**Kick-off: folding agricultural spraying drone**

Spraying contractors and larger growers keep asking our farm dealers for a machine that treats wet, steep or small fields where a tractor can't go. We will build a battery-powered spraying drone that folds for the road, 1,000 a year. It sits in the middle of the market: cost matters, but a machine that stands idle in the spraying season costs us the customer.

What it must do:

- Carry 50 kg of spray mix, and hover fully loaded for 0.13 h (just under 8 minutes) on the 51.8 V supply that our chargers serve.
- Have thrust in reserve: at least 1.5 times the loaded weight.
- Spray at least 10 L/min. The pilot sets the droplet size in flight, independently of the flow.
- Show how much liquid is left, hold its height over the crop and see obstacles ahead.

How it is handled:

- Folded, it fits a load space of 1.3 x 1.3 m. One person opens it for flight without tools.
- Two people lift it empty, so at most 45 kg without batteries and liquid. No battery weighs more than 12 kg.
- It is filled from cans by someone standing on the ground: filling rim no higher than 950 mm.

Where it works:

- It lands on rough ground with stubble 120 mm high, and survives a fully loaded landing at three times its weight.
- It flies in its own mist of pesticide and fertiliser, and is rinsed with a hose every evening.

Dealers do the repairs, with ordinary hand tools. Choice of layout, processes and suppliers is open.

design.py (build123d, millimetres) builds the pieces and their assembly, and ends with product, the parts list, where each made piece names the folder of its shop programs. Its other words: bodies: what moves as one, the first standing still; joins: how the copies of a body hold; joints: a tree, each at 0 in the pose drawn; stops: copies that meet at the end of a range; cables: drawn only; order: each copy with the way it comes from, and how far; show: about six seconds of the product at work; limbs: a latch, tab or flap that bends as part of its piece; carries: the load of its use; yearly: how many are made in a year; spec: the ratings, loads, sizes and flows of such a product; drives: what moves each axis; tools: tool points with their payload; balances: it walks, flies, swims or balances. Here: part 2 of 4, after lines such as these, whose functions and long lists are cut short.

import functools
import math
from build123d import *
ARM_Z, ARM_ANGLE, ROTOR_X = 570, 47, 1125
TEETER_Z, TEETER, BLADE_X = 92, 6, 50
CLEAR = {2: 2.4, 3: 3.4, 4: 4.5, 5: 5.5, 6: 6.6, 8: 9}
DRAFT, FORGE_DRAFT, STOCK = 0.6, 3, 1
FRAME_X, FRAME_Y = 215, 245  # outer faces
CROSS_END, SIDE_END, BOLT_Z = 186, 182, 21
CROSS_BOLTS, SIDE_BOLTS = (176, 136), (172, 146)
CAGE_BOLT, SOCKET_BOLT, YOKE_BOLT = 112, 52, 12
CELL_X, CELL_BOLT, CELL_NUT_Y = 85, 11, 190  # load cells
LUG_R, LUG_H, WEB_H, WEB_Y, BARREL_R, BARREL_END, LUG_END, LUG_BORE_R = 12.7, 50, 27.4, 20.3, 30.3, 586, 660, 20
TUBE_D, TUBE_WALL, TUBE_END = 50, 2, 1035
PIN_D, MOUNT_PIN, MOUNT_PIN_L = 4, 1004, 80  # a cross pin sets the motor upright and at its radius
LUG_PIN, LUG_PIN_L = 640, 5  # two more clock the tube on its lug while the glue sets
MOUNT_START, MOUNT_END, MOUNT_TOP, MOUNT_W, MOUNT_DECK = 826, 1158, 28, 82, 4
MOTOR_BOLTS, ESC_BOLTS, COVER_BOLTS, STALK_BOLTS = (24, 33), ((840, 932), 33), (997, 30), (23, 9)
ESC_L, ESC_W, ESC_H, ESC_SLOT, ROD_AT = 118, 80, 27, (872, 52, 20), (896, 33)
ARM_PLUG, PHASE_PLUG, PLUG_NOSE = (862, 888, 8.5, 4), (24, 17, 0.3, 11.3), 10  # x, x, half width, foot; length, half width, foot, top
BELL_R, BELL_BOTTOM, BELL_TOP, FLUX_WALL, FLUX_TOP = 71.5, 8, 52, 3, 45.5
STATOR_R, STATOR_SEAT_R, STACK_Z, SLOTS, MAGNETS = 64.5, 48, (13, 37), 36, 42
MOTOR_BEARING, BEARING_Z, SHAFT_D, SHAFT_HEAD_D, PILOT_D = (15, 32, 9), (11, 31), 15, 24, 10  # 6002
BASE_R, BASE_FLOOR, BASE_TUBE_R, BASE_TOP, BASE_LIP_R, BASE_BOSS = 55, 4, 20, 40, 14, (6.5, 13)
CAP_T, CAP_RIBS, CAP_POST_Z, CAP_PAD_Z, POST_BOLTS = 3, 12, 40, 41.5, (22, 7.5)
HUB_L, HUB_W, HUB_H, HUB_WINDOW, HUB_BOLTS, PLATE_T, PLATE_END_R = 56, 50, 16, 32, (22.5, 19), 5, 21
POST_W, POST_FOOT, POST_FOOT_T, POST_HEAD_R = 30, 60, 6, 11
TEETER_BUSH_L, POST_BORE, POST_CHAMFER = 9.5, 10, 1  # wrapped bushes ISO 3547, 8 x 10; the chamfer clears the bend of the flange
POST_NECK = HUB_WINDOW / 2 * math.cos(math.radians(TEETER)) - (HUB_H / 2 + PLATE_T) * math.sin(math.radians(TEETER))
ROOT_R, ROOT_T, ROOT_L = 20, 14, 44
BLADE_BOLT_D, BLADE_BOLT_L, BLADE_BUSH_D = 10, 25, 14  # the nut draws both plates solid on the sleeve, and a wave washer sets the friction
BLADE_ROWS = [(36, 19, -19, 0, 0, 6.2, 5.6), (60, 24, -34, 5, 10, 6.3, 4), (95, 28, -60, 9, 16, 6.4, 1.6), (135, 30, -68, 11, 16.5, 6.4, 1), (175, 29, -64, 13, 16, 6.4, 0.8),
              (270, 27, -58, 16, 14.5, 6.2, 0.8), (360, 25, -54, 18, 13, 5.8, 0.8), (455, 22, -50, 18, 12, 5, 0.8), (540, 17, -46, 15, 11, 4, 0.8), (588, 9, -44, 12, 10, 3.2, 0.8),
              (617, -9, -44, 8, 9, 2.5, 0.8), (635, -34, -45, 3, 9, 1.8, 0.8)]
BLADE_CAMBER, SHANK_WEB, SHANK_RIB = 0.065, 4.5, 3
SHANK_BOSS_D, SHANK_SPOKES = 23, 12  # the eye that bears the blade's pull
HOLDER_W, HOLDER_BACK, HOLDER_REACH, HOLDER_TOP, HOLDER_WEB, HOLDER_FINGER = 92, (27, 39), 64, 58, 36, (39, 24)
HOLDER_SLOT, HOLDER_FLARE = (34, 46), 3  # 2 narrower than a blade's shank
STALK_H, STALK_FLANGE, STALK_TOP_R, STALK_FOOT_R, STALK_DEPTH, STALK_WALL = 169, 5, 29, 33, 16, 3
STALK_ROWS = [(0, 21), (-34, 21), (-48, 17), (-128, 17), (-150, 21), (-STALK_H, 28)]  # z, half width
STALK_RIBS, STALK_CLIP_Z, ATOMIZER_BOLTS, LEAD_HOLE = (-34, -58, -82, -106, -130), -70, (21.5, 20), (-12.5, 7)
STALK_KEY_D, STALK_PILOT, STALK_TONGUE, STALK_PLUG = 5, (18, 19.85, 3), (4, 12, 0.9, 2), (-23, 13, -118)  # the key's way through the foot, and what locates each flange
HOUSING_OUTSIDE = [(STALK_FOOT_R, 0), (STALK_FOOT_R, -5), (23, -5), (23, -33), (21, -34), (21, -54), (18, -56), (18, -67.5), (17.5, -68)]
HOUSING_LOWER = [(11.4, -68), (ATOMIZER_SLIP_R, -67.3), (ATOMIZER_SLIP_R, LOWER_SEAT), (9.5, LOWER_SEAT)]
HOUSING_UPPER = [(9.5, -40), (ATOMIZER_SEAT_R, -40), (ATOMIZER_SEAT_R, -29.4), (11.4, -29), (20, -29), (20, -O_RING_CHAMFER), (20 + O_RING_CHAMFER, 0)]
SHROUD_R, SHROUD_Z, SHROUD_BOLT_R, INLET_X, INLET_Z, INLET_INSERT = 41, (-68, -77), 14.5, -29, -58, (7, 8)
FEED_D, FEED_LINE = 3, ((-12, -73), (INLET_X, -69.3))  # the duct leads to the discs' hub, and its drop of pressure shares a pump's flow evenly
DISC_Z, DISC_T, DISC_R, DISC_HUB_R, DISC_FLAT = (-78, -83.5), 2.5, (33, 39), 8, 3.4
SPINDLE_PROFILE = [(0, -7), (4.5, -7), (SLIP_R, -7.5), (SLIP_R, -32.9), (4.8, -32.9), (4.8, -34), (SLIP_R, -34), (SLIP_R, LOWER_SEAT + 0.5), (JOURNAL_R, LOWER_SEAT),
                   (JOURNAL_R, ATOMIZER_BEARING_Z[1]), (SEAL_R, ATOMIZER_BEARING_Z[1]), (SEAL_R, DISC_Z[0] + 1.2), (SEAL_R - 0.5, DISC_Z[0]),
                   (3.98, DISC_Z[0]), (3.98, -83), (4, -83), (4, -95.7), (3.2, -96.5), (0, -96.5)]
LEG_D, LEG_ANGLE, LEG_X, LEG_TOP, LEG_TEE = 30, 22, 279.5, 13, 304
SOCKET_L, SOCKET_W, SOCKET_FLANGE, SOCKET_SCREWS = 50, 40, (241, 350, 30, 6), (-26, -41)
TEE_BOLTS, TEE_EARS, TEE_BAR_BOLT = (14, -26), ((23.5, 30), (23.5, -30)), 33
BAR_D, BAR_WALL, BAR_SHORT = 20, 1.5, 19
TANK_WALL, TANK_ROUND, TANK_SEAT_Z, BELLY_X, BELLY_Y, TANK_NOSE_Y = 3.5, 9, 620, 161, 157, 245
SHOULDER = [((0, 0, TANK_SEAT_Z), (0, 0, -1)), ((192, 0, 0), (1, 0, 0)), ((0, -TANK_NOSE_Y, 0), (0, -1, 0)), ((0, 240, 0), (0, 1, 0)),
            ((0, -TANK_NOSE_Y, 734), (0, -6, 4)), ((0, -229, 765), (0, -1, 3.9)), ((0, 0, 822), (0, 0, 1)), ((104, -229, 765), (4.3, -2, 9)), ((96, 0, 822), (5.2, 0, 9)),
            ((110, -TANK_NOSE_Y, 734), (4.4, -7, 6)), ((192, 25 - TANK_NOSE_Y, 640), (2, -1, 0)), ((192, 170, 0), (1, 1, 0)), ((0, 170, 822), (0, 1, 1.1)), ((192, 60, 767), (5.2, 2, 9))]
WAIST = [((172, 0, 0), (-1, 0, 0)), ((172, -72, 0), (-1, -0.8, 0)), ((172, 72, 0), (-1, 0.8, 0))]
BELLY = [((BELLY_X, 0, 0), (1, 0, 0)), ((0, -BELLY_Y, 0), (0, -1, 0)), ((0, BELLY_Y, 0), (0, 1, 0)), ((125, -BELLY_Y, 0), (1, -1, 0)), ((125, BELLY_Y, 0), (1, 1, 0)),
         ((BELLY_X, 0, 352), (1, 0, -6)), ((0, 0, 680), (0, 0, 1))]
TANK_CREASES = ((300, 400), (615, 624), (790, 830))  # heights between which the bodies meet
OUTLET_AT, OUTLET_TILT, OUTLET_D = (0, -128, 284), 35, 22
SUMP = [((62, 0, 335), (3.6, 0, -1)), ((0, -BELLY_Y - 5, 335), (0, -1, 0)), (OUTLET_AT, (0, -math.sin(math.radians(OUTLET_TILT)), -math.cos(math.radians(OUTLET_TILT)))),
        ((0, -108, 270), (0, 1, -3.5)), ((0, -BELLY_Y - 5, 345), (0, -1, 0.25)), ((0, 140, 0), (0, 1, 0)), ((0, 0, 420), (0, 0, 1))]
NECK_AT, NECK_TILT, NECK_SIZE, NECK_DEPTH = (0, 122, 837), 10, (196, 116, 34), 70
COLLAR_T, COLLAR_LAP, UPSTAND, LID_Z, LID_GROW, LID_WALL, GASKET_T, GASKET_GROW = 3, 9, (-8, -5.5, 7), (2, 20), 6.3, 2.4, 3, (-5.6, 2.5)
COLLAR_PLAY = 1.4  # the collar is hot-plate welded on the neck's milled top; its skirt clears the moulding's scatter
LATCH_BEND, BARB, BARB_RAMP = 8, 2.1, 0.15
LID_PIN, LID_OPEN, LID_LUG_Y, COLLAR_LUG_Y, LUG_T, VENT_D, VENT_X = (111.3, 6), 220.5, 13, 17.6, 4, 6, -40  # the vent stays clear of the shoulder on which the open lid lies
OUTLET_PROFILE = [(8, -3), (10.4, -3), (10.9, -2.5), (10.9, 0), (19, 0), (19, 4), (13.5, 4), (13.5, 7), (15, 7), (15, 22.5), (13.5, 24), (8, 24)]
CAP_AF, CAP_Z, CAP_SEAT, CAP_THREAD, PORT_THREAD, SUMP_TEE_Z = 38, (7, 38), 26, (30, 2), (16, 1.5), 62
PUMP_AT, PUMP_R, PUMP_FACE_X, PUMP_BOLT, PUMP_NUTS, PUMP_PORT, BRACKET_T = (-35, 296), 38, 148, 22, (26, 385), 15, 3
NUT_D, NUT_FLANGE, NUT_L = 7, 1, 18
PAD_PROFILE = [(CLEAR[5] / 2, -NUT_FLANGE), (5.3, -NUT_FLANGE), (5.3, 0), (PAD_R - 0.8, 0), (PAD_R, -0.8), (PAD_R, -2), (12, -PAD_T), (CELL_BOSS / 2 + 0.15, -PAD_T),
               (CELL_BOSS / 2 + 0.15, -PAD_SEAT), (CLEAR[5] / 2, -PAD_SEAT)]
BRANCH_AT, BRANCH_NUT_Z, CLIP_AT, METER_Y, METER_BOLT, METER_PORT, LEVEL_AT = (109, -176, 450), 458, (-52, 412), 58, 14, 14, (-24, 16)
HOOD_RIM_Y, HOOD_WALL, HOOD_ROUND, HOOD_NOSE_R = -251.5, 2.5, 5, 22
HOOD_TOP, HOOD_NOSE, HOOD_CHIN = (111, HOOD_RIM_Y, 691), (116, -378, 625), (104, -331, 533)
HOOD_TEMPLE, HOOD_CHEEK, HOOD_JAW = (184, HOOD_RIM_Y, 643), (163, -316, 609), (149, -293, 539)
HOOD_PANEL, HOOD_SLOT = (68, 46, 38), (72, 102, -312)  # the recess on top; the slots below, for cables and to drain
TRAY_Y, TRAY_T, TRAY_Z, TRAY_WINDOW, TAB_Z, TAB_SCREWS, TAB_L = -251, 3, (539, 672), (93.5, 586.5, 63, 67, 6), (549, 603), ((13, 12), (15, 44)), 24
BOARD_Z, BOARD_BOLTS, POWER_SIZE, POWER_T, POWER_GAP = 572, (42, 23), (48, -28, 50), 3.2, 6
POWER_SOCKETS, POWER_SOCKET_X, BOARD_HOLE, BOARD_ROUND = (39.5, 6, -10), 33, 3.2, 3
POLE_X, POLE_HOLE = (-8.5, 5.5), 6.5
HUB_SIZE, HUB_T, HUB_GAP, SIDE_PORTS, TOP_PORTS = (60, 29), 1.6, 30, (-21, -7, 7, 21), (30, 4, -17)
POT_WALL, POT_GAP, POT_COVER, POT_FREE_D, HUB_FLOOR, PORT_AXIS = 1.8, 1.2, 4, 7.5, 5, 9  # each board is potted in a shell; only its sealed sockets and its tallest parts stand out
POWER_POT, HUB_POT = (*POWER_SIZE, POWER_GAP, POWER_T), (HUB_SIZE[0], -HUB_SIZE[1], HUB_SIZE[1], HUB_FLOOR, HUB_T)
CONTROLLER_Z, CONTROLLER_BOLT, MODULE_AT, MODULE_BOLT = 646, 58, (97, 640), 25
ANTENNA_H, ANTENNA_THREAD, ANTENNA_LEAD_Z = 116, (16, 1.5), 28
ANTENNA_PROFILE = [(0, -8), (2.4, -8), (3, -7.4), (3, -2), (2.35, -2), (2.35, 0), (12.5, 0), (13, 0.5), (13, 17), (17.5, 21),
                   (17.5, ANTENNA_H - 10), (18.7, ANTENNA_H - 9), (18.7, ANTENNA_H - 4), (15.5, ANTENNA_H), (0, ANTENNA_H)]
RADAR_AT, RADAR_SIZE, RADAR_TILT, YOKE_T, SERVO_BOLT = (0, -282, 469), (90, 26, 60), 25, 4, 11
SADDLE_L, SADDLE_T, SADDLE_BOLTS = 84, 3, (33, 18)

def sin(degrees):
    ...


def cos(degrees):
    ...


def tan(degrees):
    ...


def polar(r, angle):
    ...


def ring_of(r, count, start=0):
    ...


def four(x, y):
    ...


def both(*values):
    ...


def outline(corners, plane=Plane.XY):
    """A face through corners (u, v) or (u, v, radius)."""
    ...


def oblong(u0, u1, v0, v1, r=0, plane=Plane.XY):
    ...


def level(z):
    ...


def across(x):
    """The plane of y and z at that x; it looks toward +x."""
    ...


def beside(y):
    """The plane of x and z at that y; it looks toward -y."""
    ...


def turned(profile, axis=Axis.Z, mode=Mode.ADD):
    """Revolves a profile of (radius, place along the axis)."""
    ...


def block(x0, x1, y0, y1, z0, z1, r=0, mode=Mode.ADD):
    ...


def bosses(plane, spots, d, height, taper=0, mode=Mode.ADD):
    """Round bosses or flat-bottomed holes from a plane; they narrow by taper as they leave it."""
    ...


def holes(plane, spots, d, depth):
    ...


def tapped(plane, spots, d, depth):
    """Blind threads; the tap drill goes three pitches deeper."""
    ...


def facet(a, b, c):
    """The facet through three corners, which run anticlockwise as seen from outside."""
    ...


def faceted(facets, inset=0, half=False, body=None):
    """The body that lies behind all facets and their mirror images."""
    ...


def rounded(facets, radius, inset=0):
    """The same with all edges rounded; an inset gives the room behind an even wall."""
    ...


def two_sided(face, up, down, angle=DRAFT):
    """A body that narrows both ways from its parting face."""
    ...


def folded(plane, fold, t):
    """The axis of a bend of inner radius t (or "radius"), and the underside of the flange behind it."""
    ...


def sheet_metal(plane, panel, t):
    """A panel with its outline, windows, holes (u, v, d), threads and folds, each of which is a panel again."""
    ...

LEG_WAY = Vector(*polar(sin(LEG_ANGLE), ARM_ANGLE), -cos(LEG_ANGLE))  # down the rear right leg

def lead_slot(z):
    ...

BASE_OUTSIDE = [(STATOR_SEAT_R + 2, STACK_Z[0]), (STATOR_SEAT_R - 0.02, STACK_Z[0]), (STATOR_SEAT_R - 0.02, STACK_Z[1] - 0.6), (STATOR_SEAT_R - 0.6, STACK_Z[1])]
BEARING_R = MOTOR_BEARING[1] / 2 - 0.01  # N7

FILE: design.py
@functools.cache
def base_forging():
    """A floor with the stator's ring, the bearing tube, four ribs and four bosses."""
    top, lower, upper, ring = BASE_TOP + STOCK, BEARING_Z[0] + MOTOR_BEARING[2] - STOCK, BEARING_Z[1] + STOCK, STACK_Z[1] + STOCK
    with BuildPart() as forging:
        turned([(BEARING_R - STOCK, -STOCK), (BASE_R + STOCK + 0.3, -STOCK), (BASE_R + STOCK, BASE_FLOOR), (STATOR_SEAT_R + 2.8, BASE_FLOOR, 2), (STATOR_SEAT_R + STOCK, ring),
                (STATOR_SEAT_R - 2.2, ring), (STATOR_SEAT_R - 4, BASE_FLOOR, 2), (BASE_TUBE_R + 1.4, BASE_FLOOR, 2), (BASE_TUBE_R - 0.5, top), (BEARING_R - STOCK, top),
                (BASE_LIP_R - STOCK, upper), (BASE_LIP_R - STOCK - 0.6, (lower + upper) / 2), (BASE_LIP_R - STOCK, lower)])
        bosses(level(BASE_FLOOR), four(*MOTOR_BOLTS), 2 * BASE_BOSS[0], BASE_BOSS[1] - BASE_FLOOR, 5)
        rib = Solid.extrude_taper(oblong(BASE_TUBE_R - 1.5, STATOR_SEAT_R - 1, -2.5, 2.5, plane=level(BASE_FLOOR)), (0, 0, 16), FORGE_DRAFT)
        add([rib.rotate(Axis.Z, 90 * k) for k in range(4)])
    return forging.part


def make_motor_base():
    lower, upper = BEARING_Z[0] + MOTOR_BEARING[2], BEARING_Z[1]
    with BuildPart() as base:
        add(base_forging())
        turned([(BEARING_R + 0.5, 0), (BASE_R, 0), (BASE_R, STACK_Z[0]), *BASE_OUTSIDE[1:], (30, STACK_Z[1]), (30, BASE_TOP), (BEARING_R + 0.5, BASE_TOP), (BEARING_R, BASE_TOP - 0.5), (BEARING_R, upper),
                (BASE_LIP_R, upper), (BASE_LIP_R, lower), (BEARING_R, lower), (BEARING_R, 0.5)], mode=Mode.INTERSECT)
        holes(Plane.XY, four(*MOTOR_BOLTS), 6, BASE_BOSS[1])
    return base.part


FLUX_R = BELL_R - FLUX_WALL
CAP_NOSE_Z = BEARING_Z[1] + MOTOR_BEARING[2]


@functools.cache
def cap_forging():
    """The bell's cap: the ribs under it pump air out between their posts."""
    under = BELL_TOP - CAP_T
    with BuildPart() as forging:
        turned([(SHAFT_D / 2 - STOCK - 0.7, CAP_NOSE_Z - STOCK), (12, CAP_NOSE_Z - STOCK), (12.6, under), (BELL_R + STOCK, under), (BELL_R + STOCK + 0.2, BELL_TOP + STOCK),
                (SHAFT_D / 2 - STOCK, BELL_TOP + STOCK)])
        rib = Solid.extrude_taper(-oblong(36, BELL_R - 4, -1.7, 1.7, plane=level(under)), (0, 0, -5), 5)
        post = Solid.extrude_taper(-oblong(STATOR_R + 0.8, BELL_R + 0.6, -5.5, 5.5, 1.5, level(under)), (0, 0, CAP_POST_Z - under), FORGE_DRAFT)
        add([part.rotate(Axis.Z, 360 * k / CAP_RIBS) for k in range(CAP_RIBS) for part in (rib, post)])
        for s in (1, -1):
            extrude(outline([(s * x, y, 4) for x, y in ((8, -7), (POST_BOLTS[0] - 4, -14), (POST_BOLTS[0] + 6.5, -14), (POST_BOLTS[0] + 6.5, 14), (POST_BOLTS[0] - 4, 14), (8, 7))], level(under)),
                    CAP_PAD_Z - under, taper=FORGE_DRAFT)
    return forging.part


def make_bell_cap():
    with BuildPart() as cap:
        add(cap_forging())
        turned([(SHAFT_D / 2, CAP_NOSE_Z), (10, CAP_NOSE_Z), (10, CAP_NOSE_Z + 1), (30, CAP_NOSE_Z + 1), (30, CAP_POST_Z - 1), (FLUX_R - 0.03, CAP_POST_Z - 1), (FLUX_R - 0.03, FLUX_TOP),
                (BELL_R, FLUX_TOP), (BELL_R, BELL_TOP - 0.8), (BELL_R - 0.8, BELL_TOP), (SHAFT_HEAD_D / 2 + 0.1, BELL_TOP), (SHAFT_HEAD_D / 2 + 0.1, BELL_TOP - 2),
                (SHAFT_D / 2, BELL_TOP - 2)], mode=Mode.INTERSECT)
        holes(level(BELL_TOP), four(*POST_BOLTS), 6, CAP_PAD_Z - BELL_TOP)
    return cap.part


FLUX_PROFILE = [(FLUX_R, BELL_BOTTOM), (BELL_R - 0.6, BELL_BOTTOM), (BELL_R, BELL_BOTTOM + 0.6), (BELL_R, FLUX_TOP), (FLUX_R + 0.4, FLUX_TOP), (FLUX_R, FLUX_TOP - 0.4)]
SHAFT_PROFILE = [(0, BEARING_Z[0] + 0.3), (SHAFT_D / 2 - 0.5, BEARING_Z[0] + 0.3), (SHAFT_D / 2, BEARING_Z[0] + 0.8), (SHAFT_D / 2, CAP_NOSE_Z + 0.5), (SHAFT_D / 2 + 0.02, CAP_NOSE_Z + 1),
                 (SHAFT_D / 2 + 0.02, BELL_TOP - 2), (SHAFT_HEAD_D / 2, BELL_TOP - 2), (SHAFT_HEAD_D / 2, BELL_TOP - 0.1), (PILOT_D / 2 - 0.03, BELL_TOP - 0.1),
                 (PILOT_D / 2 - 0.03, BELL_TOP + 2.5), (PILOT_D / 2 - 0.5, BELL_TOP + 3), (0, BELL_TOP + 3)]
SPACER_PROFILE = [(SHAFT_D / 2 + 0.1, 0), (10, 0), (10, BEARING_Z[1] - BEARING_Z[0] - MOTOR_BEARING[2]), (SHAFT_D / 2 + 0.1, BEARING_Z[1] - BEARING_Z[0] - MOTOR_BEARING[2])]


def lathe_piece(profile):
    with BuildPart() as piece:
        turned(profile)
    return piece.part


def make_flux_ring():
    return lathe_piece(FLUX_PROFILE)


def make_motor_shaft():
    with BuildPart() as shaft:
        turned(SHAFT_PROFILE)
        tapped(level(SHAFT_PROFILE[0][1]), [(0, 0)], 8, 17)
    return shaft.part


def make_bearing_spacer():
    return lathe_piece(SPACER_PROFILE)


# ---- Propeller; the blades lie along x, the teeter pin along y
def post_outline():
    rise = TEETER_Z - BELL_TOP
    right = [(POST_FOOT / 2, 0, 0.5), (POST_FOOT / 2, POST_FOOT_T, 1), (POST_NECK, POST_FOOT_T, 2), (POST_NECK, rise - 8, 10), (8, rise + POST_HEAD_R, 7)]
    return right + [(-u, v, r) for u, v, r in reversed(right)]


def make_teeter_post():
    with BuildPart() as post:
        extrude(outline(post_outline(), beside(POST_W / 2)), POST_W)
        holes(beside(POST_W / 2), [(0, TEETER_Z - BELL_TOP)], POST_BORE, POST_W)
        for s in (1, -1):
            bosses(beside(s * POST_W / 2), [(0, TEETER_Z - BELL_TOP)], POST_BORE + 2 * POST_CHAMFER, s * POST_CHAMFER, 45, Mode.SUBTRACT)
        holes(Plane.XY, four(*POST_BOLTS), CLEAR[6], POST_FOOT_T)
        holes(Plane.XY, [(0, 0)], PILOT_D, 4)
    return post.part


def hub_window():
    return [(u, v, 3.3) for u, v in four(HUB_WINDOW / 2 + 1, POST_W / 2 + 1.1)]


def hub_outline():
    return [(u, v, 2) for u, v in four(HUB_L / 2, HUB_W / 2)]


def make_hub_block():
    with BuildPart() as hub:
        extrude(outline(hub_outline(), level(-HUB_H / 2)), HUB_H)
        extrude(outline(hub_window(), level(-HUB_H / 2)), HUB_H, mode=Mode.SUBTRACT)
        holes(beside(HUB_W / 2), [(0, 0)], 8, HUB_W)
        holes(level(HUB_H / 2), four(*HUB_BOLTS), 5, -HUB_H)
    return hub.part


def plate_outline():
    tip, waist = BLADE_X + PLATE_END_R, HUB_W / 2 + 1.5
    right = [(HUB_L / 2, -waist, 20), (tip, 2 - PLATE_END_R, PLATE_END_R - 1), (tip, PLATE_END_R - 2, PLATE_END_R - 1), (HUB_L / 2, waist, 20)]
    return right + [(-u, -v, r) for u, v, r in right]


def plate_window():
    return [(u, v, 2.5) for u, v in four(HUB_WINDOW / 2, POST_W / 2 + 2.6)]


def make_hub_plate():
    with BuildPart() as plate:
        extrude(outline(plate_outline()), PLATE_T)
        extrude(outline(plate_window()), PLATE_T, mode=Mode.SUBTRACT)
        holes(Plane.XY, [(x, 0) for x in both(BLADE_X)], BLADE_BOLT_D, PLATE_T)
        holes(Plane.XY, four(*HUB_BOLTS), CLEAR[5], PLATE_T)
    return plate.part


def blade_fold():
    """How far a blade swings until its shank meets the hub block's corner."""
    u, v = HUB_L / 2 - 2 - BLADE_X, HUB_W / 2 - 2
    return round(math.degrees(math.atan2(v, u) - math.asin((ROOT_R + 2) / math.hypot(u, v))), 1)


def blade_lines(row):
    """The upper and the lower line of a blade's section, each from the leading to the trailing edge."""
    x, lead, trail, height, pitch, thick, edge = row
    lines = []
    for side in (1, -1):
        points = []
        for s in (0, 0.03, 0.1, 0.22, 0.4, 0.6, 0.8, 1):
            swell = 3.5 * (math.sqrt(s + 0.004) - math.sqrt(0.004)) * (1 - s) ** 1.5  # thickest at a quarter of the chord, so that its mass lies near the lift
            camber = BLADE_CAMBER * (pitch > 0) * (lead - trail) * 4 * s * (1 - s)
            middle = height - s * (lead - trail) * tan(pitch) + camber
            points.append(Vector(x, -lead - s * (trail - lead), middle + side * (edge + (thick - edge) * swell) / 2))
        lines.append(points)
    return lines


def blade_curve(points):
    return Edge.make_spline(points, parameters=[0, 0.6, 1.3, 2.2, 3.3, 4.5, 5.7, 7])


def blade_wing():
    sections = []
    for row in BLADE_ROWS:
        upper, lower = blade_lines(row)
        sections.append(Wire([blade_curve(upper), Edge.make_line(upper[-1], lower[-1]), blade_curve(lower), Edge.make_line(lower[0], upper[0])]))
    return Solid.make_loft(sections)


def blade_shank():
    with BuildPart() as shank:
        add(two_sided(outline([(ROOT_L, -ROOT_R, 4), (ROOT_L, ROOT_R, 4), (-ROOT_R, ROOT_R, ROOT_R - 2), (-ROOT_R, -ROOT_R, ROOT_R - 2)]), ROOT_T / 2, ROOT_T / 2, 1.5))
        holes(level(-ROOT_T / 2), [(0, 0)], BLADE_BUSH_D + 0.2, ROOT_T)
    return shank.part


def shank_pockets(side):
    """The shank is cored out from both faces, round the sleeve's boss and between the ribs that tie it to the rim."""
    r, plane = ROOT_R - SHANK_RIB, level(side * ROOT_T / 2)
    with BuildSketch(plane) as pockets:
        add(outline([(ROOT_L - SHANK_RIB, -r, 2), (ROOT_L - SHANK_RIB, r, 2), (-r, r, r - 2), (-r, -r, r - 2)]))
        Circle(SHANK_BOSS_D / 2, mode=Mode.SUBTRACT)
        with PolarLocations(ROOT_L / 2, SHANK_SPOKES):
            Rectangle(ROOT_L, SHANK_RIB - 0.6, mode=Mode.SUBTRACT)
    return [Solid.extrude_taper(-face if side > 0 else face, (0, 0, side * (SHANK_WEB - ROOT_T) / 2), 1.5) for face in pockets.sketch.faces()]


def make_clockwise_blade():
    """It is stiff enough in torsion not to flutter below 2800 rpm; at full thrust the neck bears 55 MPa of its 190."""
    with BuildPart() as part:
        add([blade_wing(), blade_shank()])
        add(shank_pockets(1) + shank_pockets(-1), mode=Mode.SUBTRACT)
    return part.part


def make_anticlockwise_blade():
    with BuildPart() as part:
        mirror(make_clockwise_blade(), Plane.XZ)
    return part.part


def make_blade_holder():
    """Foam. Two fingers grip the post's foot, and each folded blade is squeezed in a slot; z from the bell's top."""
    (back, web), (floor, roof), (finger, rise), half = HOLDER_BACK, HOLDER_SLOT, HOLDER_FINGER, HOLDER_W / 2
    with BuildPart() as holder:
        side = [(-34, 0), (HOLDER_REACH, 0), (HOLDER_REACH - 2, floor - 7), (web + 8, floor), (web + 8, roof), (HOLDER_REACH - 4, roof + 6), (HOLDER_REACH - 6, HOLDER_TOP), (back, HOLDER_TOP),
                (back, rise), (-14, rise), (-34, 6)]
        extrude(outline(side, across(-half)), HOLDER_W)
        right = [(finger - 2, -40), (finger, back - 12), (half, back), (half, HOLDER_REACH - 14), (half - 12, HOLDER_REACH)]
        extrude(outline(right + [(-x, y) for x, y in reversed(right)]), 70, mode=Mode.INTERSECT)
        block(0.4 - POST_FOOT / 2, POST_FOOT / 2 - 0.4, -40, POST_W / 2 + 1, 0, rise + 3, mode=Mode.SUBTRACT)
        slot = [(HOLDER_WEB / 2, floor), (half - 6, floor), (half, floor - HOLDER_FLARE), (half, roof + HOLDER_FLARE), (half - 6, roof), (HOLDER_WEB / 2, roof)]
        for s in (1, -1):
            extrude(outline([(s * x, z) for x, z in slot], beside(70)), 50, mode=Mode.SUBTRACT)
        holes(beside(60), [(0, TEETER_Z - BELL_TOP)], 16, 40)
    return holder.part


# ---- Stalk and atomizer
def stalk_half_width(z):
    for (z0, w0), (z1, w1) in zip(STALK_ROWS, STALK_ROWS[1:]):
        if z1 <= z <= z0:
            return w0 + (w1 - w0) * (z - z0) / (z1 - z0)


def stalk_pockets():
    edges = [1 - STALK_FLANGE, *STALK_RIBS, STALK_FLANGE - STALK_H - 1]
    for top, bottom in zip(edges, edges[1:]):
        rows = [(z, stalk_half_width(z) - STALK_WALL) for z in (top - 1.2, *(z for z, _ in STALK_ROWS if bottom + 5 < z < top - 5), bottom + 1.2)]
        yield [(w, z, 1.5) for z, w in rows] + [(-w, z, 1.5) for z, w in reversed(rows)]


def make_stalk():
    with BuildPart() as stalk:
        rows = [(-1, STALK_ROWS[0][1]), *STALK_ROWS[1:-1], (1 - STALK_H, stalk_half_width(1 - STALK_H))]
        add(two_sided(outline([(w, z) for z, w in rows] + [(-w, z) for z, w in reversed(rows)], Plane.YZ), STALK_DEPTH, STALK_DEPTH))
        for z, r, way in ((0, STALK_TOP_R, -1), (-STALK_H, STALK_FOOT_R, 1)):
            lens = outline([(-40, z), (40, z), (40, z + way * (STALK_FLANGE - 40 * tan(DRAFT))), (0, z + way * STALK_FLANGE), (-40, z + way * (STALK_FLANGE - 40 * tan(DRAFT)))], beside(40))
            add(Solid.extrude(lens, (0, -80, 0)) & Solid.make_cylinder(r, 10, level(z - 5)))
        for s in (1, -1):
            faces = [outline(pocket, across(s * STALK_DEPTH)) for pocket in stalk_pockets()]
            add([Solid.extrude_taper(-f if s > 0 else f, (-s * (STALK_DEPTH - 1.3), 0, 0), 1) for f in faces], mode=Mode.SUBTRACT)
            gusset = Solid.extrude_taper(oblong(-1.7, 1.7, STALK_RIBS[0], -2, plane=across(0)), (STALK_TOP_R, 0, 0), DRAFT)
            gusset &= Solid.extrude(outline([(0, 0), (STALK_TOP_R - 1, 0), (STALK_TOP_R - 1, -STALK_FLANGE), (STALK_DEPTH - 1, STALK_RIBS[0]), (0, STALK_RIBS[0])], beside(5)), (0, -10, 0))
            add(gusset.rotate(Axis.Z, 90 - 90 * s))
        add([Solid.extrude_taper(-oblong(s * 3.6, s * 6.4, STALK_CLIP_Z - 6, STALK_CLIP_Z + 6, plane=across(-1)), (INLET_X - 3, 0, 0), DRAFT) for s in (1, -1)])
        holes(Plane.XY, four(*STALK_BOLTS), CLEAR[4], -STALK_FLANGE)
        holes(level(-STALK_H), four(*ATOMIZER_BOLTS), CLEAR[3], STALK_FLANGE)
        holes(level(-STALK_H), four(*STALK_BOLTS), STALK_KEY_D, STALK_FLANGE)
        inner, outer, half, high = STALK_TONGUE
        for x in (inner, -outer):
            extrude(oblong(x, x + outer - inner, -half, half), high, taper=1)
        inner, outer, high = STALK_PILOT
        turned([(inner, -STALK_H), (outer, -STALK_H), (outer - 0.1, -STALK_H - high), (inner + 0.1, -STALK_H - high)])
        holes(level(-STALK_H), [(LEAD_HOLE[0], 0)], LEAD_HOLE[1], STALK_FLANGE + 4)
    return stalk.part


SHROUD_HOLES = ring_of(SHROUD_BOLT_R, 3)


def make_atomizer_housing():
    with BuildPart() as housing:
        turned(HOUSING_OUTSIDE + HOUSING_LOWER + HOUSING_UPPER)
        holes(Plane.XY, four(*ATOMIZER_BOLTS), CLEAR[3], -5)
        tapped(level(SHROUD_Z[0]), SHROUD_HOLES, 3, 6)
    return housing.part


def make_atomizer_shaft():
    with BuildPart() as shaft:
        turned(SPINDLE_PROFILE)
        block(DISC_FLAT, 6, -5, 5, SPINDLE_PROFILE[-1][1], DISC_Z[0], mode=Mode.SUBTRACT)
    return shaft.part


FEED = Plane((FEED_LINE[0][0], 0, FEED_LINE[0][1]), z_dir=(FEED_LINE[1][0] - FEED_LINE[0][0], 0, FEED_LINE[1][1] - FEED_LINE[0][1]))

@functools.cache
def shroud_moulding():
    top, bottom = SHROUD_Z
    with BuildPart() as shroud:
        turned([(7.5, top - 3), (19, top - 3), (18.9, top), (7.4, top)])
        turned([(SHROUD_R - 2.4, top - 3), (SHROUD_R - 2.2, bottom), (SHROUD_R - 0.2, bottom), (SHROUD_R, top - 3), (SHROUD_R - 0.1, top - 0.5), (SHROUD_R - 2.3, top - 0.5)])
        spoke = Solid.extrude_taper(oblong(18, SHROUD_R - 1, -2, 2, plane=level(top - 3)), (0, 0, 2.5), 2)
        add([spoke.rotate(Axis.Z, 60 * k) for k in range(6)])
        extrude(oblong(INLET_X - 7.5, -18.5, -7.5, 7.5, 6, level(top - 3)), 2.9, taper=2)
        bosses(level(top - 3), [(INLET_X, 0)], 2 * INLET_INSERT[0], INLET_Z - top + 3, 1)
        spout = Solid.extrude_taper(-oblong(INLET_X - 4, FEED_LINE[0][0], -2.8, 2.8, 0.8, level(top - 3)), (0, 0, -6), 1)
        add(spout.split(Plane(FEED.origin - Vector(0, 0, FEED_D / 2 + 1.1), z_dir=FEED.z_dir.cross(Vector(0, -1, 0))), keep=Keep.TOP))
        bosses(level(INLET_Z), [(INLET_X, 0)], INLET_INSERT[0] + 0.08, -INLET_INSERT[1] - 1, DRAFT, Mode.SUBTRACT)
        bosses(level(INLET_Z), [(INLET_X, 0)], 4.8, top - 2 - INLET_Z, 1, Mode.SUBTRACT)
        holes(level(top), SHROUD_HOLES, CLEAR[3], -3)
    return shroud.part


def make_disc_shroud():
    with BuildPart() as shroud:
        add(shroud_moulding())
        holes(FEED.offset(-1), [(0, 0)], FEED_D, math.dist(*FEED_LINE) + 1)
    return shroud.part


def disc_bore(z):
    with BuildSketch(level(z)) as bore:
        Circle(4.05)
        add(oblong(DISC_FLAT + 0.05, 6, -5, 5), mode=Mode.SUBTRACT)
    return bore.sketch


def make_upper_disc():
    top = DISC_Z[0]
    with BuildPart() as part:
        turned([(0, top), (DISC_HUB_R, top), (DISC_HUB_R + 0.5, top + 2.5), (DISC_HUB_R + 2, top + 2.5), (DISC_HUB_R + 2.5, top), (DISC_R[0] - 0.1, top), (DISC_R[0], top - DISC_T),
                (DISC_HUB_R - 0.9, top - DISC_T), (DISC_HUB_R - 1, DISC_Z[1]), (0, DISC_Z[1])])
        rib = Solid.extrude_taper(oblong(14, DISC_R[0] - 0.5, -0.6, 0.6, plane=level(top)), (0, 0, 1.2), 3)
        add([rib.rotate(Axis.Z, 15 * k) for k in range(24)])
        extrude(disc_bore(top), DISC_Z[1] - top, mode=Mode.SUBTRACT)
    return part.part


def make_lower_disc():
    top = DISC_Z[1]
    with BuildPart() as part:
        turned([(0, top), (DISC_R[1] - 0.1, top), (DISC_R[1], top - DISC_T), (0, top - DISC_T)])
        bosses(level(top), ring_of(DISC_R[1] - 3, 24), 2.4, 6, 2)
        vane = Solid.extrude_taper(-oblong(DISC_R[1] - 11, DISC_R[1] - 0.3, -0.9, 0.9, plane=level(top - DISC_T)), (0, 0, -4), 2)
        add([vane.rotate(Axis.Z, 10 * k) for k in range(36)])
        extrude(disc_bore(top), -DISC_T, mode=Mode.SUBTRACT)
    return part.part


# ---- Tank and hood
NECK = Pos(NECK_AT) * Rot(-NECK_TILT, 0, 0)
OUTLET = Pos(OUTLET_AT) * Rot(180 - OUTLET_TILT, 0, 0)


def neck_outline(grow, z):
    length, width, r = NECK_SIZE
    return oblong(-length / 2 - grow, length / 2 + grow, -width / 2 - grow, width / 2 + grow, r + grow, level(z))


@functools.cache
def tank_body(inset=0):
    """The closed tank, or with an inset the room in it."""
    with BuildPart() as tank:
        add(faceted(SHOULDER, TANK_ROUND))
        waist = faceted(WAIST, -TANK_ROUND, half=True)
        add([waist, waist.mirror(Plane.YZ)], mode=Mode.SUBTRACT)
        offset(amount=TANK_ROUND - inset, kind=Kind.ARC)
        add([rounded(BELLY, TANK_ROUND, inset), rounded(SUMP, TANK_ROUND, inset)])
        extrude(neck_outline(-inset, 12 - inset).moved(NECK), -NECK_DEPTH + 2 * inset)
    return tank.part


SUMP_FLOOR = Plane(SUMP[3][0], x_dir=(1, 0, 0), z_dir=SUMP[3][1])  # its y runs forward
METER_HOLES = [(0, -METER_Y + v) for v in both(METER_BOLT)]


def tank_nuts():
    """The seat of each blind rivet nut; z points out of the tank."""
    seats = [Plane((x, y, TANK_SEAT_Z), z_dir=(0, 0, -1)) for x, y in four(CELL_X, CELL_NUT_Y)]
    seats += [Plane((s * BELLY_X, PUMP_AT[0] + v, PUMP_NUTS[1]), z_dir=(s, 0, 0)) for s in (1, -1) for v in both(PUMP_NUTS[0])]
    seats += [Plane((x, -BELLY_Y, z), z_dir=(0, -1, 0)) for x, z in ((BRANCH_AT[0], BRANCH_NUT_Z), (-BRANCH_AT[0], BRANCH_NUT_Z), CLIP_AT)]
    return seats + [Plane(SUMP_FLOOR.from_local_coords(spot), z_dir=SUMP_FLOOR.z_dir) for spot in METER_HOLES]


LEVEL_SEAT = Plane(SUMP_FLOOR.from_local_coords((LEVEL_AT[0], -LEVEL_AT[1])), x_dir=(1, 0, 0), z_dir=SUMP_FLOOR.z_dir)


@functools.cache
def tank_room():
    """The wall runs round the creases where sump, belly, shoulder and neck meet."""
    room = tank_body(TANK_WALL)
    for low, high in TANK_CREASES:
        sides = [(edge, face.normal_at(edge @ 0.5)) for face in room.faces() for edge in face.edges() if low < (edge @ 0.5).Z < high]
        room = room.fillet(TANK_WALL, [a for k, (a, p) in enumerate(sides) for b, q in sides[:k] if a.is_same(b) and p.get_angle(q) > 5])
    return room


def make_tank():
    with BuildPart() as tank:
        add(tank_body())
        add(tank_room(), mode=Mode.SUBTRACT)
        extrude(neck_outline(5, 0).moved(NECK), 20, mode=Mode.SUBTRACT)
        holes(Plane(OUTLET), [(0, 0)], OUTLET_D, -TANK_WALL - 1)
        holes(LEVEL_SEAT, [(0, 0)], 10, -TANK_WALL - 1)
        for seat in tank_nuts():
            holes(seat, [(0, 0)], NUT_D, -TANK_WALL - 1)
    return tank.part


def knuckle(corners, y, parting):
    """A hinge lug of that outline in x and z, drafted both ways from the parting."""
    slab = two_sided(oblong(90, 130, y - LUG_T / 2, y + LUG_T / 2, plane=level(parting)), 22, 22)
    return Solid.extrude(outline(corners, beside(y + 5)), (0, -10, 0)) & slab


LUG_THROAT = [(LID_PIN[0] - 4.5, -COLLAR_LAP), (LID_PIN[0] + 5.5, LID_PIN[1] - 3)]  # cut back, so that the lid swings over and lies on the tank's shoulder


@functools.cache
def collar_moulding():
    (x, z), side, low = LID_PIN, NECK_SIZE[0] / 2 + COLLAR_T, -COLLAR_LAP
    with BuildPart() as collar:
        extrude(neck_outline(COLLAR_T + 0.3, low), COLLAR_T + COLLAR_LAP, taper=1)
        extrude(neck_outline(COLLAR_PLAY, low), COLLAR_LAP, taper=1, mode=Mode.SUBTRACT)
        extrude(neck_outline(UPSTAND[1], COLLAR_T), UPSTAND[2] - COLLAR_T, taper=1)
        extrude(neck_outline(UPSTAND[0], UPSTAND[2]), -UPSTAND[2], taper=1, mode=Mode.SUBTRACT)
        lug = [(side - 1, low), *LUG_THROAT, (x + 5, z + 5, 4), (x - 4.6, z + 5, 4), (x - 5.2, 0.5), (side - 1, 0.5)]
        add([knuckle(lug, y, low) for y in both(COLLAR_LUG_Y)])
        extrude(outline([(1 - side, low), (-side - 1, low), (-side - BARB, low + BARB_RAMP), (1 - side, low + 7)], beside(7)), 14)
    return collar.part


def make_filler_collar():
    with BuildPart() as collar:
        add(collar_moulding())
        holes(beside(30), [LID_PIN], 3.9, 60)
    return collar.part


def lid_room():
    """Under the lid: all but the ring that presses the gasket."""
    low, top = LID_Z
    with BuildPart() as room:
        extrude(neck_outline(LID_GROW - LID_WALL, low), top - low - LID_WALL, taper=1)
        seal = COLLAR_T + 0.63 * GASKET_T
        add(Solid.extrude_taper(-neck_outline(-0.5, top), (0, 0, seal - top), 1) - Solid.extrude_taper(neck_outline(-2.3, seal), (0, 0, top - seal), 1), mode=Mode.SUBTRACT)
    return room.part


LATCH_X = -NECK_SIZE[0] / 2 - LID_GROW
LID_TAB = [(LATCH_X, LID_Z[0]), (LATCH_X, -14, 2), (LATCH_X - 6, -20), (LATCH_X - 4.4, -21.6), (LATCH_X + LID_WALL - 0.4, -15, 4), (LATCH_X + LID_WALL, LID_Z[0])]


@functools.cache
def lid_moulding():
    (low, top), (x, z) = LID_Z, LID_PIN
    with BuildPart() as lid:
        extrude(neck_outline(LID_GROW, low), top - low, taper=1)
        fillet(lid.edges().group_by(Axis.Z)[-1], 4)
        add(lid_room(), mode=Mode.SUBTRACT)
        add([knuckle([(-LATCH_X - 1, low), (x + 4.4, low, 2), (x + 4, z + 4.5, 4), (-LATCH_X - 1, z + 8)], y, low) for y in both(LID_LUG_Y)])
        extrude(outline(LID_TAB, beside(13)), 26)
        block(LATCH_X - 1, LATCH_X + 4, -8, 8, -COLLAR_LAP - 0.1, -2, mode=Mode.SUBTRACT)
        holes(level(top), [(VENT_X, 0)], VENT_D, -LID_WALL)
    return lid.part


def make_lid():
    with BuildPart() as lid:
        add(lid_moulding())
        holes(beside(30), [LID_PIN], 4.3, 60)
    return lid.part


def make_lid_gasket():
    with BuildPart() as gasket:
        extrude(neck_outline(GASKET_GROW[1], 0), GASKET_T)
        extrude(neck_outline(GASKET_GROW[0], 0), GASKET_T, mode=Mode.SUBTRACT)
    return gasket.part


def make_tank_pad():
    """It spreads a load cell's force over the tank's wall."""
    return lathe_piece(PAD_PROFILE)


def make_sump_outlet():
    return lathe_piece(OUTLET_PROFILE)


CAP_OUTSIDE = [(CAP_AF / 2 - 0.5, CAP_Z[0]), (22.5, CAP_Z[0] + 3), (22.5, CAP_Z[1] - 6), (16, CAP_Z[1])]


def make_sump_cap():
    with BuildPart() as cap:
        with BuildSketch(level(CAP_Z[0])):
            RegularPolygon(CAP_AF / 2, 6, major_radius=False)
        extrude(amount=CAP_Z[1] - CAP_Z[0])
        turned([*CAP_OUTSIDE, (PORT_THREAD[0] / 2, CAP_Z[1]), (PORT_THREAD[0] / 2, CAP_SEAT), (CAP_THREAD[0] / 2 + 0.2, CAP_SEAT), (CAP_THREAD[0] / 2 + 0.2, CAP_SEAT - 4),
                (CAP_THREAD[0] / 2, CAP_SEAT - 4), (CAP_THREAD[0] / 2, CAP_Z[0])], mode=Mode.INTERSECT)
    return cap.part


def bracket_sheet():
    """The pump's bracket: u along the tank's side, v up; a joggle sets the pump in under the tank."""
    t, half, angle, top = BRACKET_T, PUMP_R, 60, 348
    slant = (BELLY_X + NUT_FLANGE - PUMP_FACE_X - 3 * t * (1 - cos(angle))) / sin(angle)
    drop = top - 3 * t * sin(angle) - slant * cos(angle) - PUMP_AT[1]
    foot = {"edge": ((slant, 0), (slant, 2 * half)), "angle": angle, "outline": [(0, 0), (drop + half - 4, 0, 10), (drop + half - 4, 2 * half, 10), (0, 2 * half)],
            "holes": [(drop, half, 40), *((drop + u, half + v, CLEAR[4]) for u, v in four(PUMP_BOLT, PUMP_BOLT))]}
    return {"outline": [(-half, top), (half, top), (half, PUMP_NUTS[1] + 10, 8), (-half, PUMP_NUTS[1] + 10, 8)], "holes": [(u, PUMP_NUTS[1], CLEAR[5]) for u in both(PUMP_NUTS[0])],
            "windows": [[(u, 372 + v, 5) for u, v in four(14, 10)]],
            "folds": [{"edge": ((-half, top), (half, top)), "angle": -angle, "outline": [(0, 0), (slant, 0), (slant, 2 * half), (0, 2 * half)], "folds": [foot]}]}


def make_pump_bracket():
    with BuildPart() as bracket:
        sheet_metal(Plane.XY, bracket_sheet(), BRACKET_T)
    return bracket.part


HOOD_SIDE = facet(HOOD_JAW, HOOD_TEMPLE, HOOD_CHEEK)
HOOD_CROWN = Plane((0, *HOOD_TOP[1:]), x_dir=(1, 0, 0), z_dir=(0, HOOD_NOSE[2] - HOOD_TOP[2], HOOD_TOP[1] - HOOD_NOSE[1]))


@functools.cache
def hood_body(inset=0):
    """The hood as a solid, or with an inset the room in it; both run on past the rim."""
    back = HOOD_RIM_Y + 12
    rise = (HOOD_TOP[2] - HOOD_NOSE[2]) / (HOOD_TOP[1] - HOOD_NOSE[1])
    profile = outline([(back, HOOD_TOP[2] + 12 * rise), (*HOOD_NOSE[1:], HOOD_NOSE_R), HOOD_CHIN[1:], (back, HOOD_CHIN[2] - (back - HOOD_CHIN[1]) * tan(1.5))], across(-200))
    core = Solid.extrude(Face(profile.outer_wire().offset_2d(-HOOD_ROUND)), (400, 0, 0))
    sides = [facet(HOOD_NOSE, HOOD_TEMPLE, HOOD_TOP), facet(HOOD_CHIN, HOOD_CHEEK, HOOD_NOSE), HOOD_SIDE, (HOOD_CHIN, (1, -0.3, -7))]
    return faceted(sides, HOOD_ROUND, body=core).offset_3d([], HOOD_ROUND - inset, kind=Kind.ARC)


def hood_slots():
    x0, x1, y = HOOD_SLOT
    return [Solid.extrude(outline([(s * (x0 - 1), HOOD_RIM_Y + 1), (s * x0, y, 8), (s * x1, y, 8), (s * (x1 + 1), HOOD_RIM_Y + 1)], level(525)), (0, 0, 15)) for s in (1, -1)]


@functools.cache
def hood_moulding():
    wide, narrow, length = HOOD_PANEL
    with BuildPart() as hood:
        add(hood_body())
        add(hood_body(HOOD_WALL), mode=Mode.SUBTRACT)
        split(bisect_by=beside(HOOD_RIM_Y), keep=Keep.TOP)
        loft([outline([(g - wide, 8), (g - narrow, g - length), (narrow - g, g - length), (wide - g, 8)], HOOD_CROWN.offset(z)) for g, z in ((-1, 0.25), (3, -0.8))], ruled=True, mode=Mode.SUBTRACT)
        add(hood_slots(), mode=Mode.SUBTRACT)
    return hood.part


TRAY = beside(TRAY_Y)


def tray_sheet():
    """Its two tabs are folded to lie against the hood's sides."""
    point, way = Vector(HOOD_SIDE[0]), HOOD_SIDE[1].normalized()
    angle = 90 - math.degrees(math.asin(way.Y))
    axis_y = TRAY_Y - 2 * TRAY_T
    edge = [((point.dot(way) - HOOD_WALL - 2 * TRAY_T - way.Y * axis_y - way.Z * z) / way.X, z) for z in TAB_Z]
    width = math.dist(*edge)
    tab = {"angle": angle, "outline": [(0, 0), (TAB_L, 0, 5), (TAB_L, width, 5), (0, width)]}
    right = [(CROSS_BOLTS[1] + 7, TRAY_Z[0], 3), (edge[0][0] - 1, TAB_Z[0] - 2), *edge, (edge[1][0] - 1, TAB_Z[1] + 3), (edge[1][0] - 6, 640, 6), (110, TRAY_Z[1], 6)]
    middle, height, wide, high, r = TRAY_WINDOW
    threads = [(x, BOARD_Z + z) for x, z in four(*BOARD_BOLTS)] + [(x, CONTROLLER_Z) for x in both(CONTROLLER_BOLT)] + [(x, MODULE_AT[1]) for x in both(MODULE_AT[0] - MODULE_BOLT, MODULE_AT[0] + MODULE_BOLT)]
    return {"outline": right + [(-p[0], *p[1:]) for p in reversed(right)], "threads": [(x, z, 3) for x, z in threads],
            "holes": [(x, ARM_Z + z, CLEAR[6]) for x, z in four(CROSS_BOLTS[1], BOLT_Z)] + [(x, ARM_Z - BOLT_Z, 11) for x in both(YOKE_BOLT)],
            "windows": [[(x + u, height + v, r) for u, v in four(wide / 2, high / 2)] for x in both(middle)],
            "folds": [{**tab, "edge": edge, "threads": [(u, v, 3) for u, v in TAB_SCREWS]},
                      {**tab, "edge": [(-x, z) for x, z in reversed(edge)], "threads": [(u, width - v, 3) for u, v in TAB_SCREWS]}]}


def hood_screws():
    """The seats on the hood's outside; z points out."""
    flanges = [(folded(TRAY, fold, TRAY_T)[1], fold["threads"]) for fold in tray_sheet()["folds"]]
    return [Plane(flange.from_local_coords((u, v, -HOOD_WALL)), z_dir=-flange.z_dir) for flange, threads in flanges for u, v, _ in threads]


def make_hood():
    with BuildPart() as hood:
        add(hood_moulding())
        for seat in hood_screws():
            holes(seat, [(0, 0)], CLEAR[3], -HOOD_WALL)
    return hood.part


def make_tray():
    with BuildPart() as tray:
        sheet_metal(Plane.XY, tray_sheet(), TRAY_T)
    return tray.part


def circuit_board(half, bottom, top, t, poles=()):
    with BuildPart() as board:
        block(-half, half, bottom, top, 0, t, BOARD_ROUND)
        holes(Plane.XY, four(*BOARD_BOLTS), BOARD_HOLE, t)
        if poles:
            holes(Plane.XY, poles, POLE_HOLE, t)
    return board.part


POLES = [(s * (POWER_SOCKET_X + u), y) for s in (1, -1) for u in POLE_X for y in POWER_SOCKETS]


def make_power_board():
    return circuit_board(*POWER_SIZE, POWER_T, POLES)


def make_hub_board():
    return circuit_board(HUB_SIZE[0], -HUB_SIZE[1], HUB_SIZE[1], HUB_T)


def pot_plan(half, bottom, top, grow, z):
    return oblong(-half - grow, half + grow, bottom - grow, top + grow, BOARD_ROUND + grow, level(z))


def pot_room(half, bottom, top, floor, t):
    """The room in a board's shell, round the four bosses on which the board lies; z = 0 is its underside."""
    with BuildPart() as room:
        extrude(pot_plan(half, bottom, top, POT_GAP, POT_WALL - floor), floor - POT_WALL + t + POT_COVER, taper=-1)
        bosses(level(POT_WALL - floor), four(*BOARD_BOLTS), 7, floor - POT_WALL, 1, Mode.SUBTRACT)
    return room.part


def pot_shell(half, bottom, top, floor, t):
    with BuildPart() as shell:
        extrude(pot_plan(half, bottom, top, POT_GAP + POT_WALL, -floor), floor + t + POT_COVER, taper=-1)
        add(pot_room(half, bottom, top, floor, t), mode=Mode.SUBTRACT)
        holes(Plane.XY, four(*BOARD_BOLTS), CLEAR[3], -floor)
    return shell.part


def make_power_shell():
    return pot_shell(*POWER_POT)


def make_hub_shell():
    return pot_shell(*HUB_POT)


def make_potting(size, sockets=()):
    """The resin; plugs keep it off the seats of the screws, where the board has no copper."""
    half, bottom, top, _, t = size
    with BuildPart() as resin:
        add(pot_room(*size))
        block(-half, half, bottom, top, 0, t, BOARD_ROUND, Mode.SUBTRACT)
        holes(level(t), four(*BOARD_BOLTS), POT_FREE_D, POT_COVER)
        for socket in sockets:
            add(socket, mode=Mode.SUBTRACT)
    return resin.part


def yoke_sheet():
    """Two posts hang from the front beam; their cross bar is folded into two ears."""
    half, z, top = RADAR_SIZE[0] / 2 + 1 - YOKE_T, RADAR_AT[2], ARM_Z - BOLT_Z
    pivot = -RADAR_AT[1] - FRAME_Y - 2 * YOKE_T
    ear = {"angle": 90, "outline": [(0, 0), (pivot + 11, 0, 6), (pivot + 11, 32, 6), (0, 32)], "holes": [(pivot, 16, 8.2)]}
    right = [(half, z - 16), (half, z + 16), (19, z + 16, 4), (19, top + 8, 3)]
    return {"outline": right + [(-p[0], *p[1:]) for p in reversed(right)], "holes": [(x, top, CLEAR[5]) for x in both(YOKE_BOLT)],
            "windows": [[(-5, z + 18, 3), (5, z + 18, 3), (5, top - 10, 3), (-5, top - 10, 3)]],
            "folds": [{**ear, "edge": ((half, z - 16), (half, z + 16)), "threads": [(pivot, 16 + v, 3) for v in both(SERVO_BOLT)]}, {**ear, "edge": ((-half, z + 16), (-half, z - 16))}]}


def make_radar_yoke():
    with BuildPart() as yoke:
        sheet_metal(Plane.XY, yoke_sheet(), YOKE_T)
    return yoke.part


SADDLE_CHANNEL = [(BAR_D / 2 + 0.4, 0.5 - BAR_D / 2), *((s * (BAR_D / 2 - 0.15), BAR_D / 2, BAR_D / 2 - 0.2) for s in (1, -1)), (-BAR_D / 2 - 0.4, 0.5 - BAR_D / 2)]


def make_radar_saddle():
    """It clamps the height radar under the front crossbar; z = 0 is the bar's axis."""
    r, low, reach = BAR_D / 2, 0.5 - BAR_D / 2, SADDLE_BOLTS[1] + 6
    with BuildPart() as saddle:
        right = [(reach, low), (reach - 0.1, low + SADDLE_T), (r + SADDLE_T + 0.3, low + SADDLE_T, 0.8), (r + SADDLE_T - 0.2, r + SADDLE_T, r + SADDLE_T - 0.4)]
        extrude(outline(right + [(-p[0], *p[1:]) for p in reversed(right)], across(-SADDLE_L / 2)), SADDLE_L)
        extrude(oblong(-SADDLE_L / 2, SADDLE_L / 2, -40, 40, plane=level(low)), 30, taper=1, mode=Mode.INTERSECT)
        extrude(outline(SADDLE_CHANNEL, across(-SADDLE_L)), 2 * SADDLE_L, mode=Mode.SUBTRACT)
        holes(level(low), four(*SADDLE_BOLTS), CLEAR[4], SADDLE_T)
    return saddle.part


def make_antenna_post():
    with BuildPart() as post:
        turned(ANTENNA_PROFILE)
        holes(level(ANTENNA_H), [(0, 0)], ANTENNA_THREAD[0], -12)
        holes(level(ANTENNA_H), [(0, 0)], ANTENNA_THREAD[0] - ANTENNA_THREAD[1], ANTENNA_LEAD_Z - 6 - ANTENNA_H)
        holes(across(0), [(0, ANTENNA_LEAD_Z)], 5, -20)
    return post.part


# ---- Bought parts, modelled to their outer sizes
def hexagon(across_flats, z0, z1, mode=Mode.ADD):
    extrude(outline(ring_of(across_flats / 2 / cos(30), 6), level(z0)), z1 - z0, mode=mode)


def screw_heads(plane, spots, d):
    """Of the screws that close a bought unit."""
    bosses(plane, spots, d, 0.4 * d, 8)
    for u, v in spots:
        extrude(outline([(u + a, v + b) for a, b in ring_of(0.28 * d, 6)], plane.offset(0.1 * d)), 0.3 * d, mode=Mode.SUBTRACT)


@functools.cache
def make_screw(name):
    """ISO 4762 cap screws and ISO 7380 button screws."""
    standard, size = name.split(" M")
    d, length = map(int, size.split("x"))
    with BuildPart() as screw:
        if standard == "ISO4762":
            r, high, key = {3: 2.75, 4: 3.5, 5: 4.25, 6: 5, 8: 6.5}[d], d, {3: 2.5, 4: 3, 5: 4, 6: 5, 8: 6}[d]
            head = [(r, 0), (r, 0.9 * d), (0.9 * r, d)]
        else:
            r, high, key = {3: 2.85, 4: 3.8, 5: 4.75, 6: 5.25}[d], 0.55 * d, {3: 2, 4: 2.5, 5: 3, 6: 4}[d]
            head = [(r, 0), (r, 0.08 * d), (0.72 * r, 0.42 * d, 0.5 * d), (0.68 * key, high)]
        turned([(0, -length), (0.4 * d, -length), (d / 2, 0.1 * d - length), (d / 2, 0), *head, (0, high)])
        hexagon(key, 0.45 * high, high, Mode.SUBTRACT)
    return screw.part


def make_shoulder_screw(length, d=8):
    """ISO 7379."""
    core, stud, head, high, key = {8: (3, 11, 6.5, 5.5, 4), 10: (4, 13, 8, 7, 5)}[d]
    with BuildPart() as screw:
        turned([(0, -length - stud), (core - 0.5, -length - stud), (core, 0.5 - length - stud), (core, -length), (d / 2 - 0.3, -length), (d / 2 - 0.01, 0.3 - length), (d / 2 - 0.01, 0),
                (head, 0), (head, high - 0.5), (head - 0.5, high), (0, high)])
        hexagon(key, 0.4 * high, high, Mode.SUBTRACT)
    return screw.part


def make_nut(d, across_flats, height, collar=0):
    with BuildPart() as nut:
        hexagon(across_flats, 0, height)
        if collar:
            bosses(level(height), [(0, 0)], 0.94 * across_flats, collar, 20)
        holes(Plane.XY, [(0, 0)], d, height + collar)
    return nut.part


def make_ring(bore, outside, height):
    return lathe_piece([(bore / 2, 0), (outside / 2, 0), (outside / 2, height), (bore / 2, height)])


def make_pin(d, length, bore=0):
    return lathe_piece([(bore / 2, 0), (0.4 * d, 0), (d / 2, 0.1 * d), (d / 2, length - 0.1 * d), (0.4 * d, length), (bore / 2, length)])


def make_circlip():
    """DIN 471, 10 x 1."""
    with BuildPart() as clip:
        bosses(Plane.XY, [(0, 0.4)], 12.5, 1)
        block(-4.2, 4.2, -7.4, -2.9, 0, 1, 1)
        holes(Plane.XY, [(0, 0)], 9.6, 1)
        block(-1.2, 1.2, -9, 0, 0, 1, mode=Mode.SUBTRACT)
    return clip.part


def make_flanged_bush(length=10):
    foot = 1 - length
    return lathe_piece([(4.03, foot), (4.6, foot), (5.03, foot + 0.8), (5.03, 0), (7.5, 0), (7.5, 0.95), (4.03, 0.95)])


def make_standoff(length, stud):
    with BuildPart() as standoff:
        hexagon(5.5, 0, length)
        bosses(Plane.XY, [(0, 0)], 3, -stud)
        holes(level(length), [(0, 0)], 3, -min(length - 0.5, 8))
    return standoff.part


def make_rivet_nut():
    return lathe_piece([(0, NUT_FLANGE - NUT_L - 1), (NUT_D / 2, NUT_FLANGE - NUT_L - 1), (NUT_D / 2, 0), (5, 0), (5, NUT_FLANGE), (2.5, NUT_FLANGE), (2.5, NUT_FLANGE - NUT_L), (0, NUT_FLANGE - NUT_L)])


def make_arm_tube():
    with BuildPart() as tube:
        turned([(TUBE_D / 2 - TUBE_WALL, BARREL_END), (TUBE_D / 2, BARREL_END), (TUBE_D / 2, TUBE_END - 1), (TUBE_D / 2 - 0.6, TUBE_END), (TUBE_D / 2 - TUBE_WALL, TUBE_END)], Axis.X)
        holes(level(TUBE_D / 2), [(LUG_PIN, 0)], PIN_D, -TUBE_D)
        holes(beside(TUBE_D / 2), [(MOUNT_PIN, 0)], PIN_D, TUBE_D)
        extrude(lead_slot(10), 20, mode=Mode.SUBTRACT)
    return tube.part


def make_leg():
    with BuildPart() as leg:
        turned([(LEG_D / 2 - 2, -LEG_TOP), (LEG_D / 2, -LEG_TOP), (LEG_D / 2, 0.5 - LEG_TEE), (LEG_D / 2 - 2, 0.5 - LEG_TEE)])
        holes(beside(20), [(0, z) for z in SOCKET_SCREWS], 5.2, 40)
        for twist in both(leg_twist()):
            holes(Plane(Rot(0, 0, twist) * beside(20).location), [(0, TEE_BOLTS[0] - LEG_TEE)], CLEAR[4], 40)
    return leg.part


def leg_twist():
    """The angle about the leg between the socket's screws and the tee's."""
    return Vector(*polar(1, ARM_ANGLE + 90)).get_angle(LEG_WAY.cross(Vector(-1, 0, 0)))


def make_stator():
    with BuildPart() as stator:
        turned([(STATOR_SEAT_R, STACK_Z[0]), (STATOR_SEAT_R + 4, STACK_Z[0]), (STATOR_SEAT_R + 4, STACK_Z[1]), (STATOR_SEAT_R, STACK_Z[1])])
        coil = Solid.extrude(oblong(-4.2, 4.2, STACK_Z[0] - 5.5, STACK_Z[1] + 5, 4, across(STATOR_SEAT_R + 3)), (11.4, 0, 0))
        shoe = Solid.extrude(oblong(STATOR_R - 2.2, STATOR_R - 0.2, -4.5, 4.5, plane=level(STACK_Z[0])), (0, 0, STACK_Z[1] - STACK_Z[0]))
        add([part.rotate(Axis.Z, 360 * k / SLOTS) for k in range(SLOTS) for part in (coil, shoe)])
    return stator.part


def make_magnet_ring():
    with BuildPart() as magnets:
        turned([(STATOR_R + 0.6, STACK_Z[0] - 2), (FLUX_R - 0.03, STACK_Z[0] - 2), (FLUX_R - 0.03, STACK_Z[1]), (STATOR_R + 0.6, STACK_Z[1])])
        gap = Solid.extrude(oblong(STATOR_R, FLUX_R + 1, -0.8, 0.8, plane=level(STACK_Z[0])), (0, 0, 30))
        add([gap.rotate(Axis.Z, 360 * k / MAGNETS) for k in range(MAGNETS)], mode=Mode.SUBTRACT)
    return magnets.part


def keyed(u0, u1, v0, v1, plane):
    """A plug's nose; one corner is cut off."""
    return outline([(u0, v0), (u1, v0), (u1, v1 - 3), (u1 - 3, v1), (u0, v1)], plane)


def arm_nose(grow=0):
    x0, x1, half, _ = ARM_PLUG
    return keyed(x0 + 2 - grow, x1 - 2 + grow, 1.5 - half - grow, half - 1.5 + grow, level(MOUNT_TOP))


def phase_nose(grow=0):
    _, half, foot, top = PHASE_PLUG
    return keyed(2 - half - grow, half - 2 + grow, MOUNT_TOP + foot + 1.5 - grow, MOUNT_TOP + top - 1 + grow, across(MOUNT_START + ESC_L))


def make_arm_plug():
    x0, x1, half, foot = ARM_PLUG
    with BuildPart() as plug:
        block(x0, x1, -half, half, foot, MOUNT_TOP, 2)
        extrude(arm_nose(0.02), PLUG_NOSE - 0.5)
    return plug.part


def make_phase_plug():
    length, half, foot, top = PHASE_PLUG
    with BuildPart() as plug:
        extrude(oblong(-half, half, MOUNT_TOP + foot, MOUNT_TOP + top, 2, across(MOUNT_START + ESC_L)), length)
        extrude(phase_nose(0.02), 0.5 - PLUG_NOSE)
    return plug.part
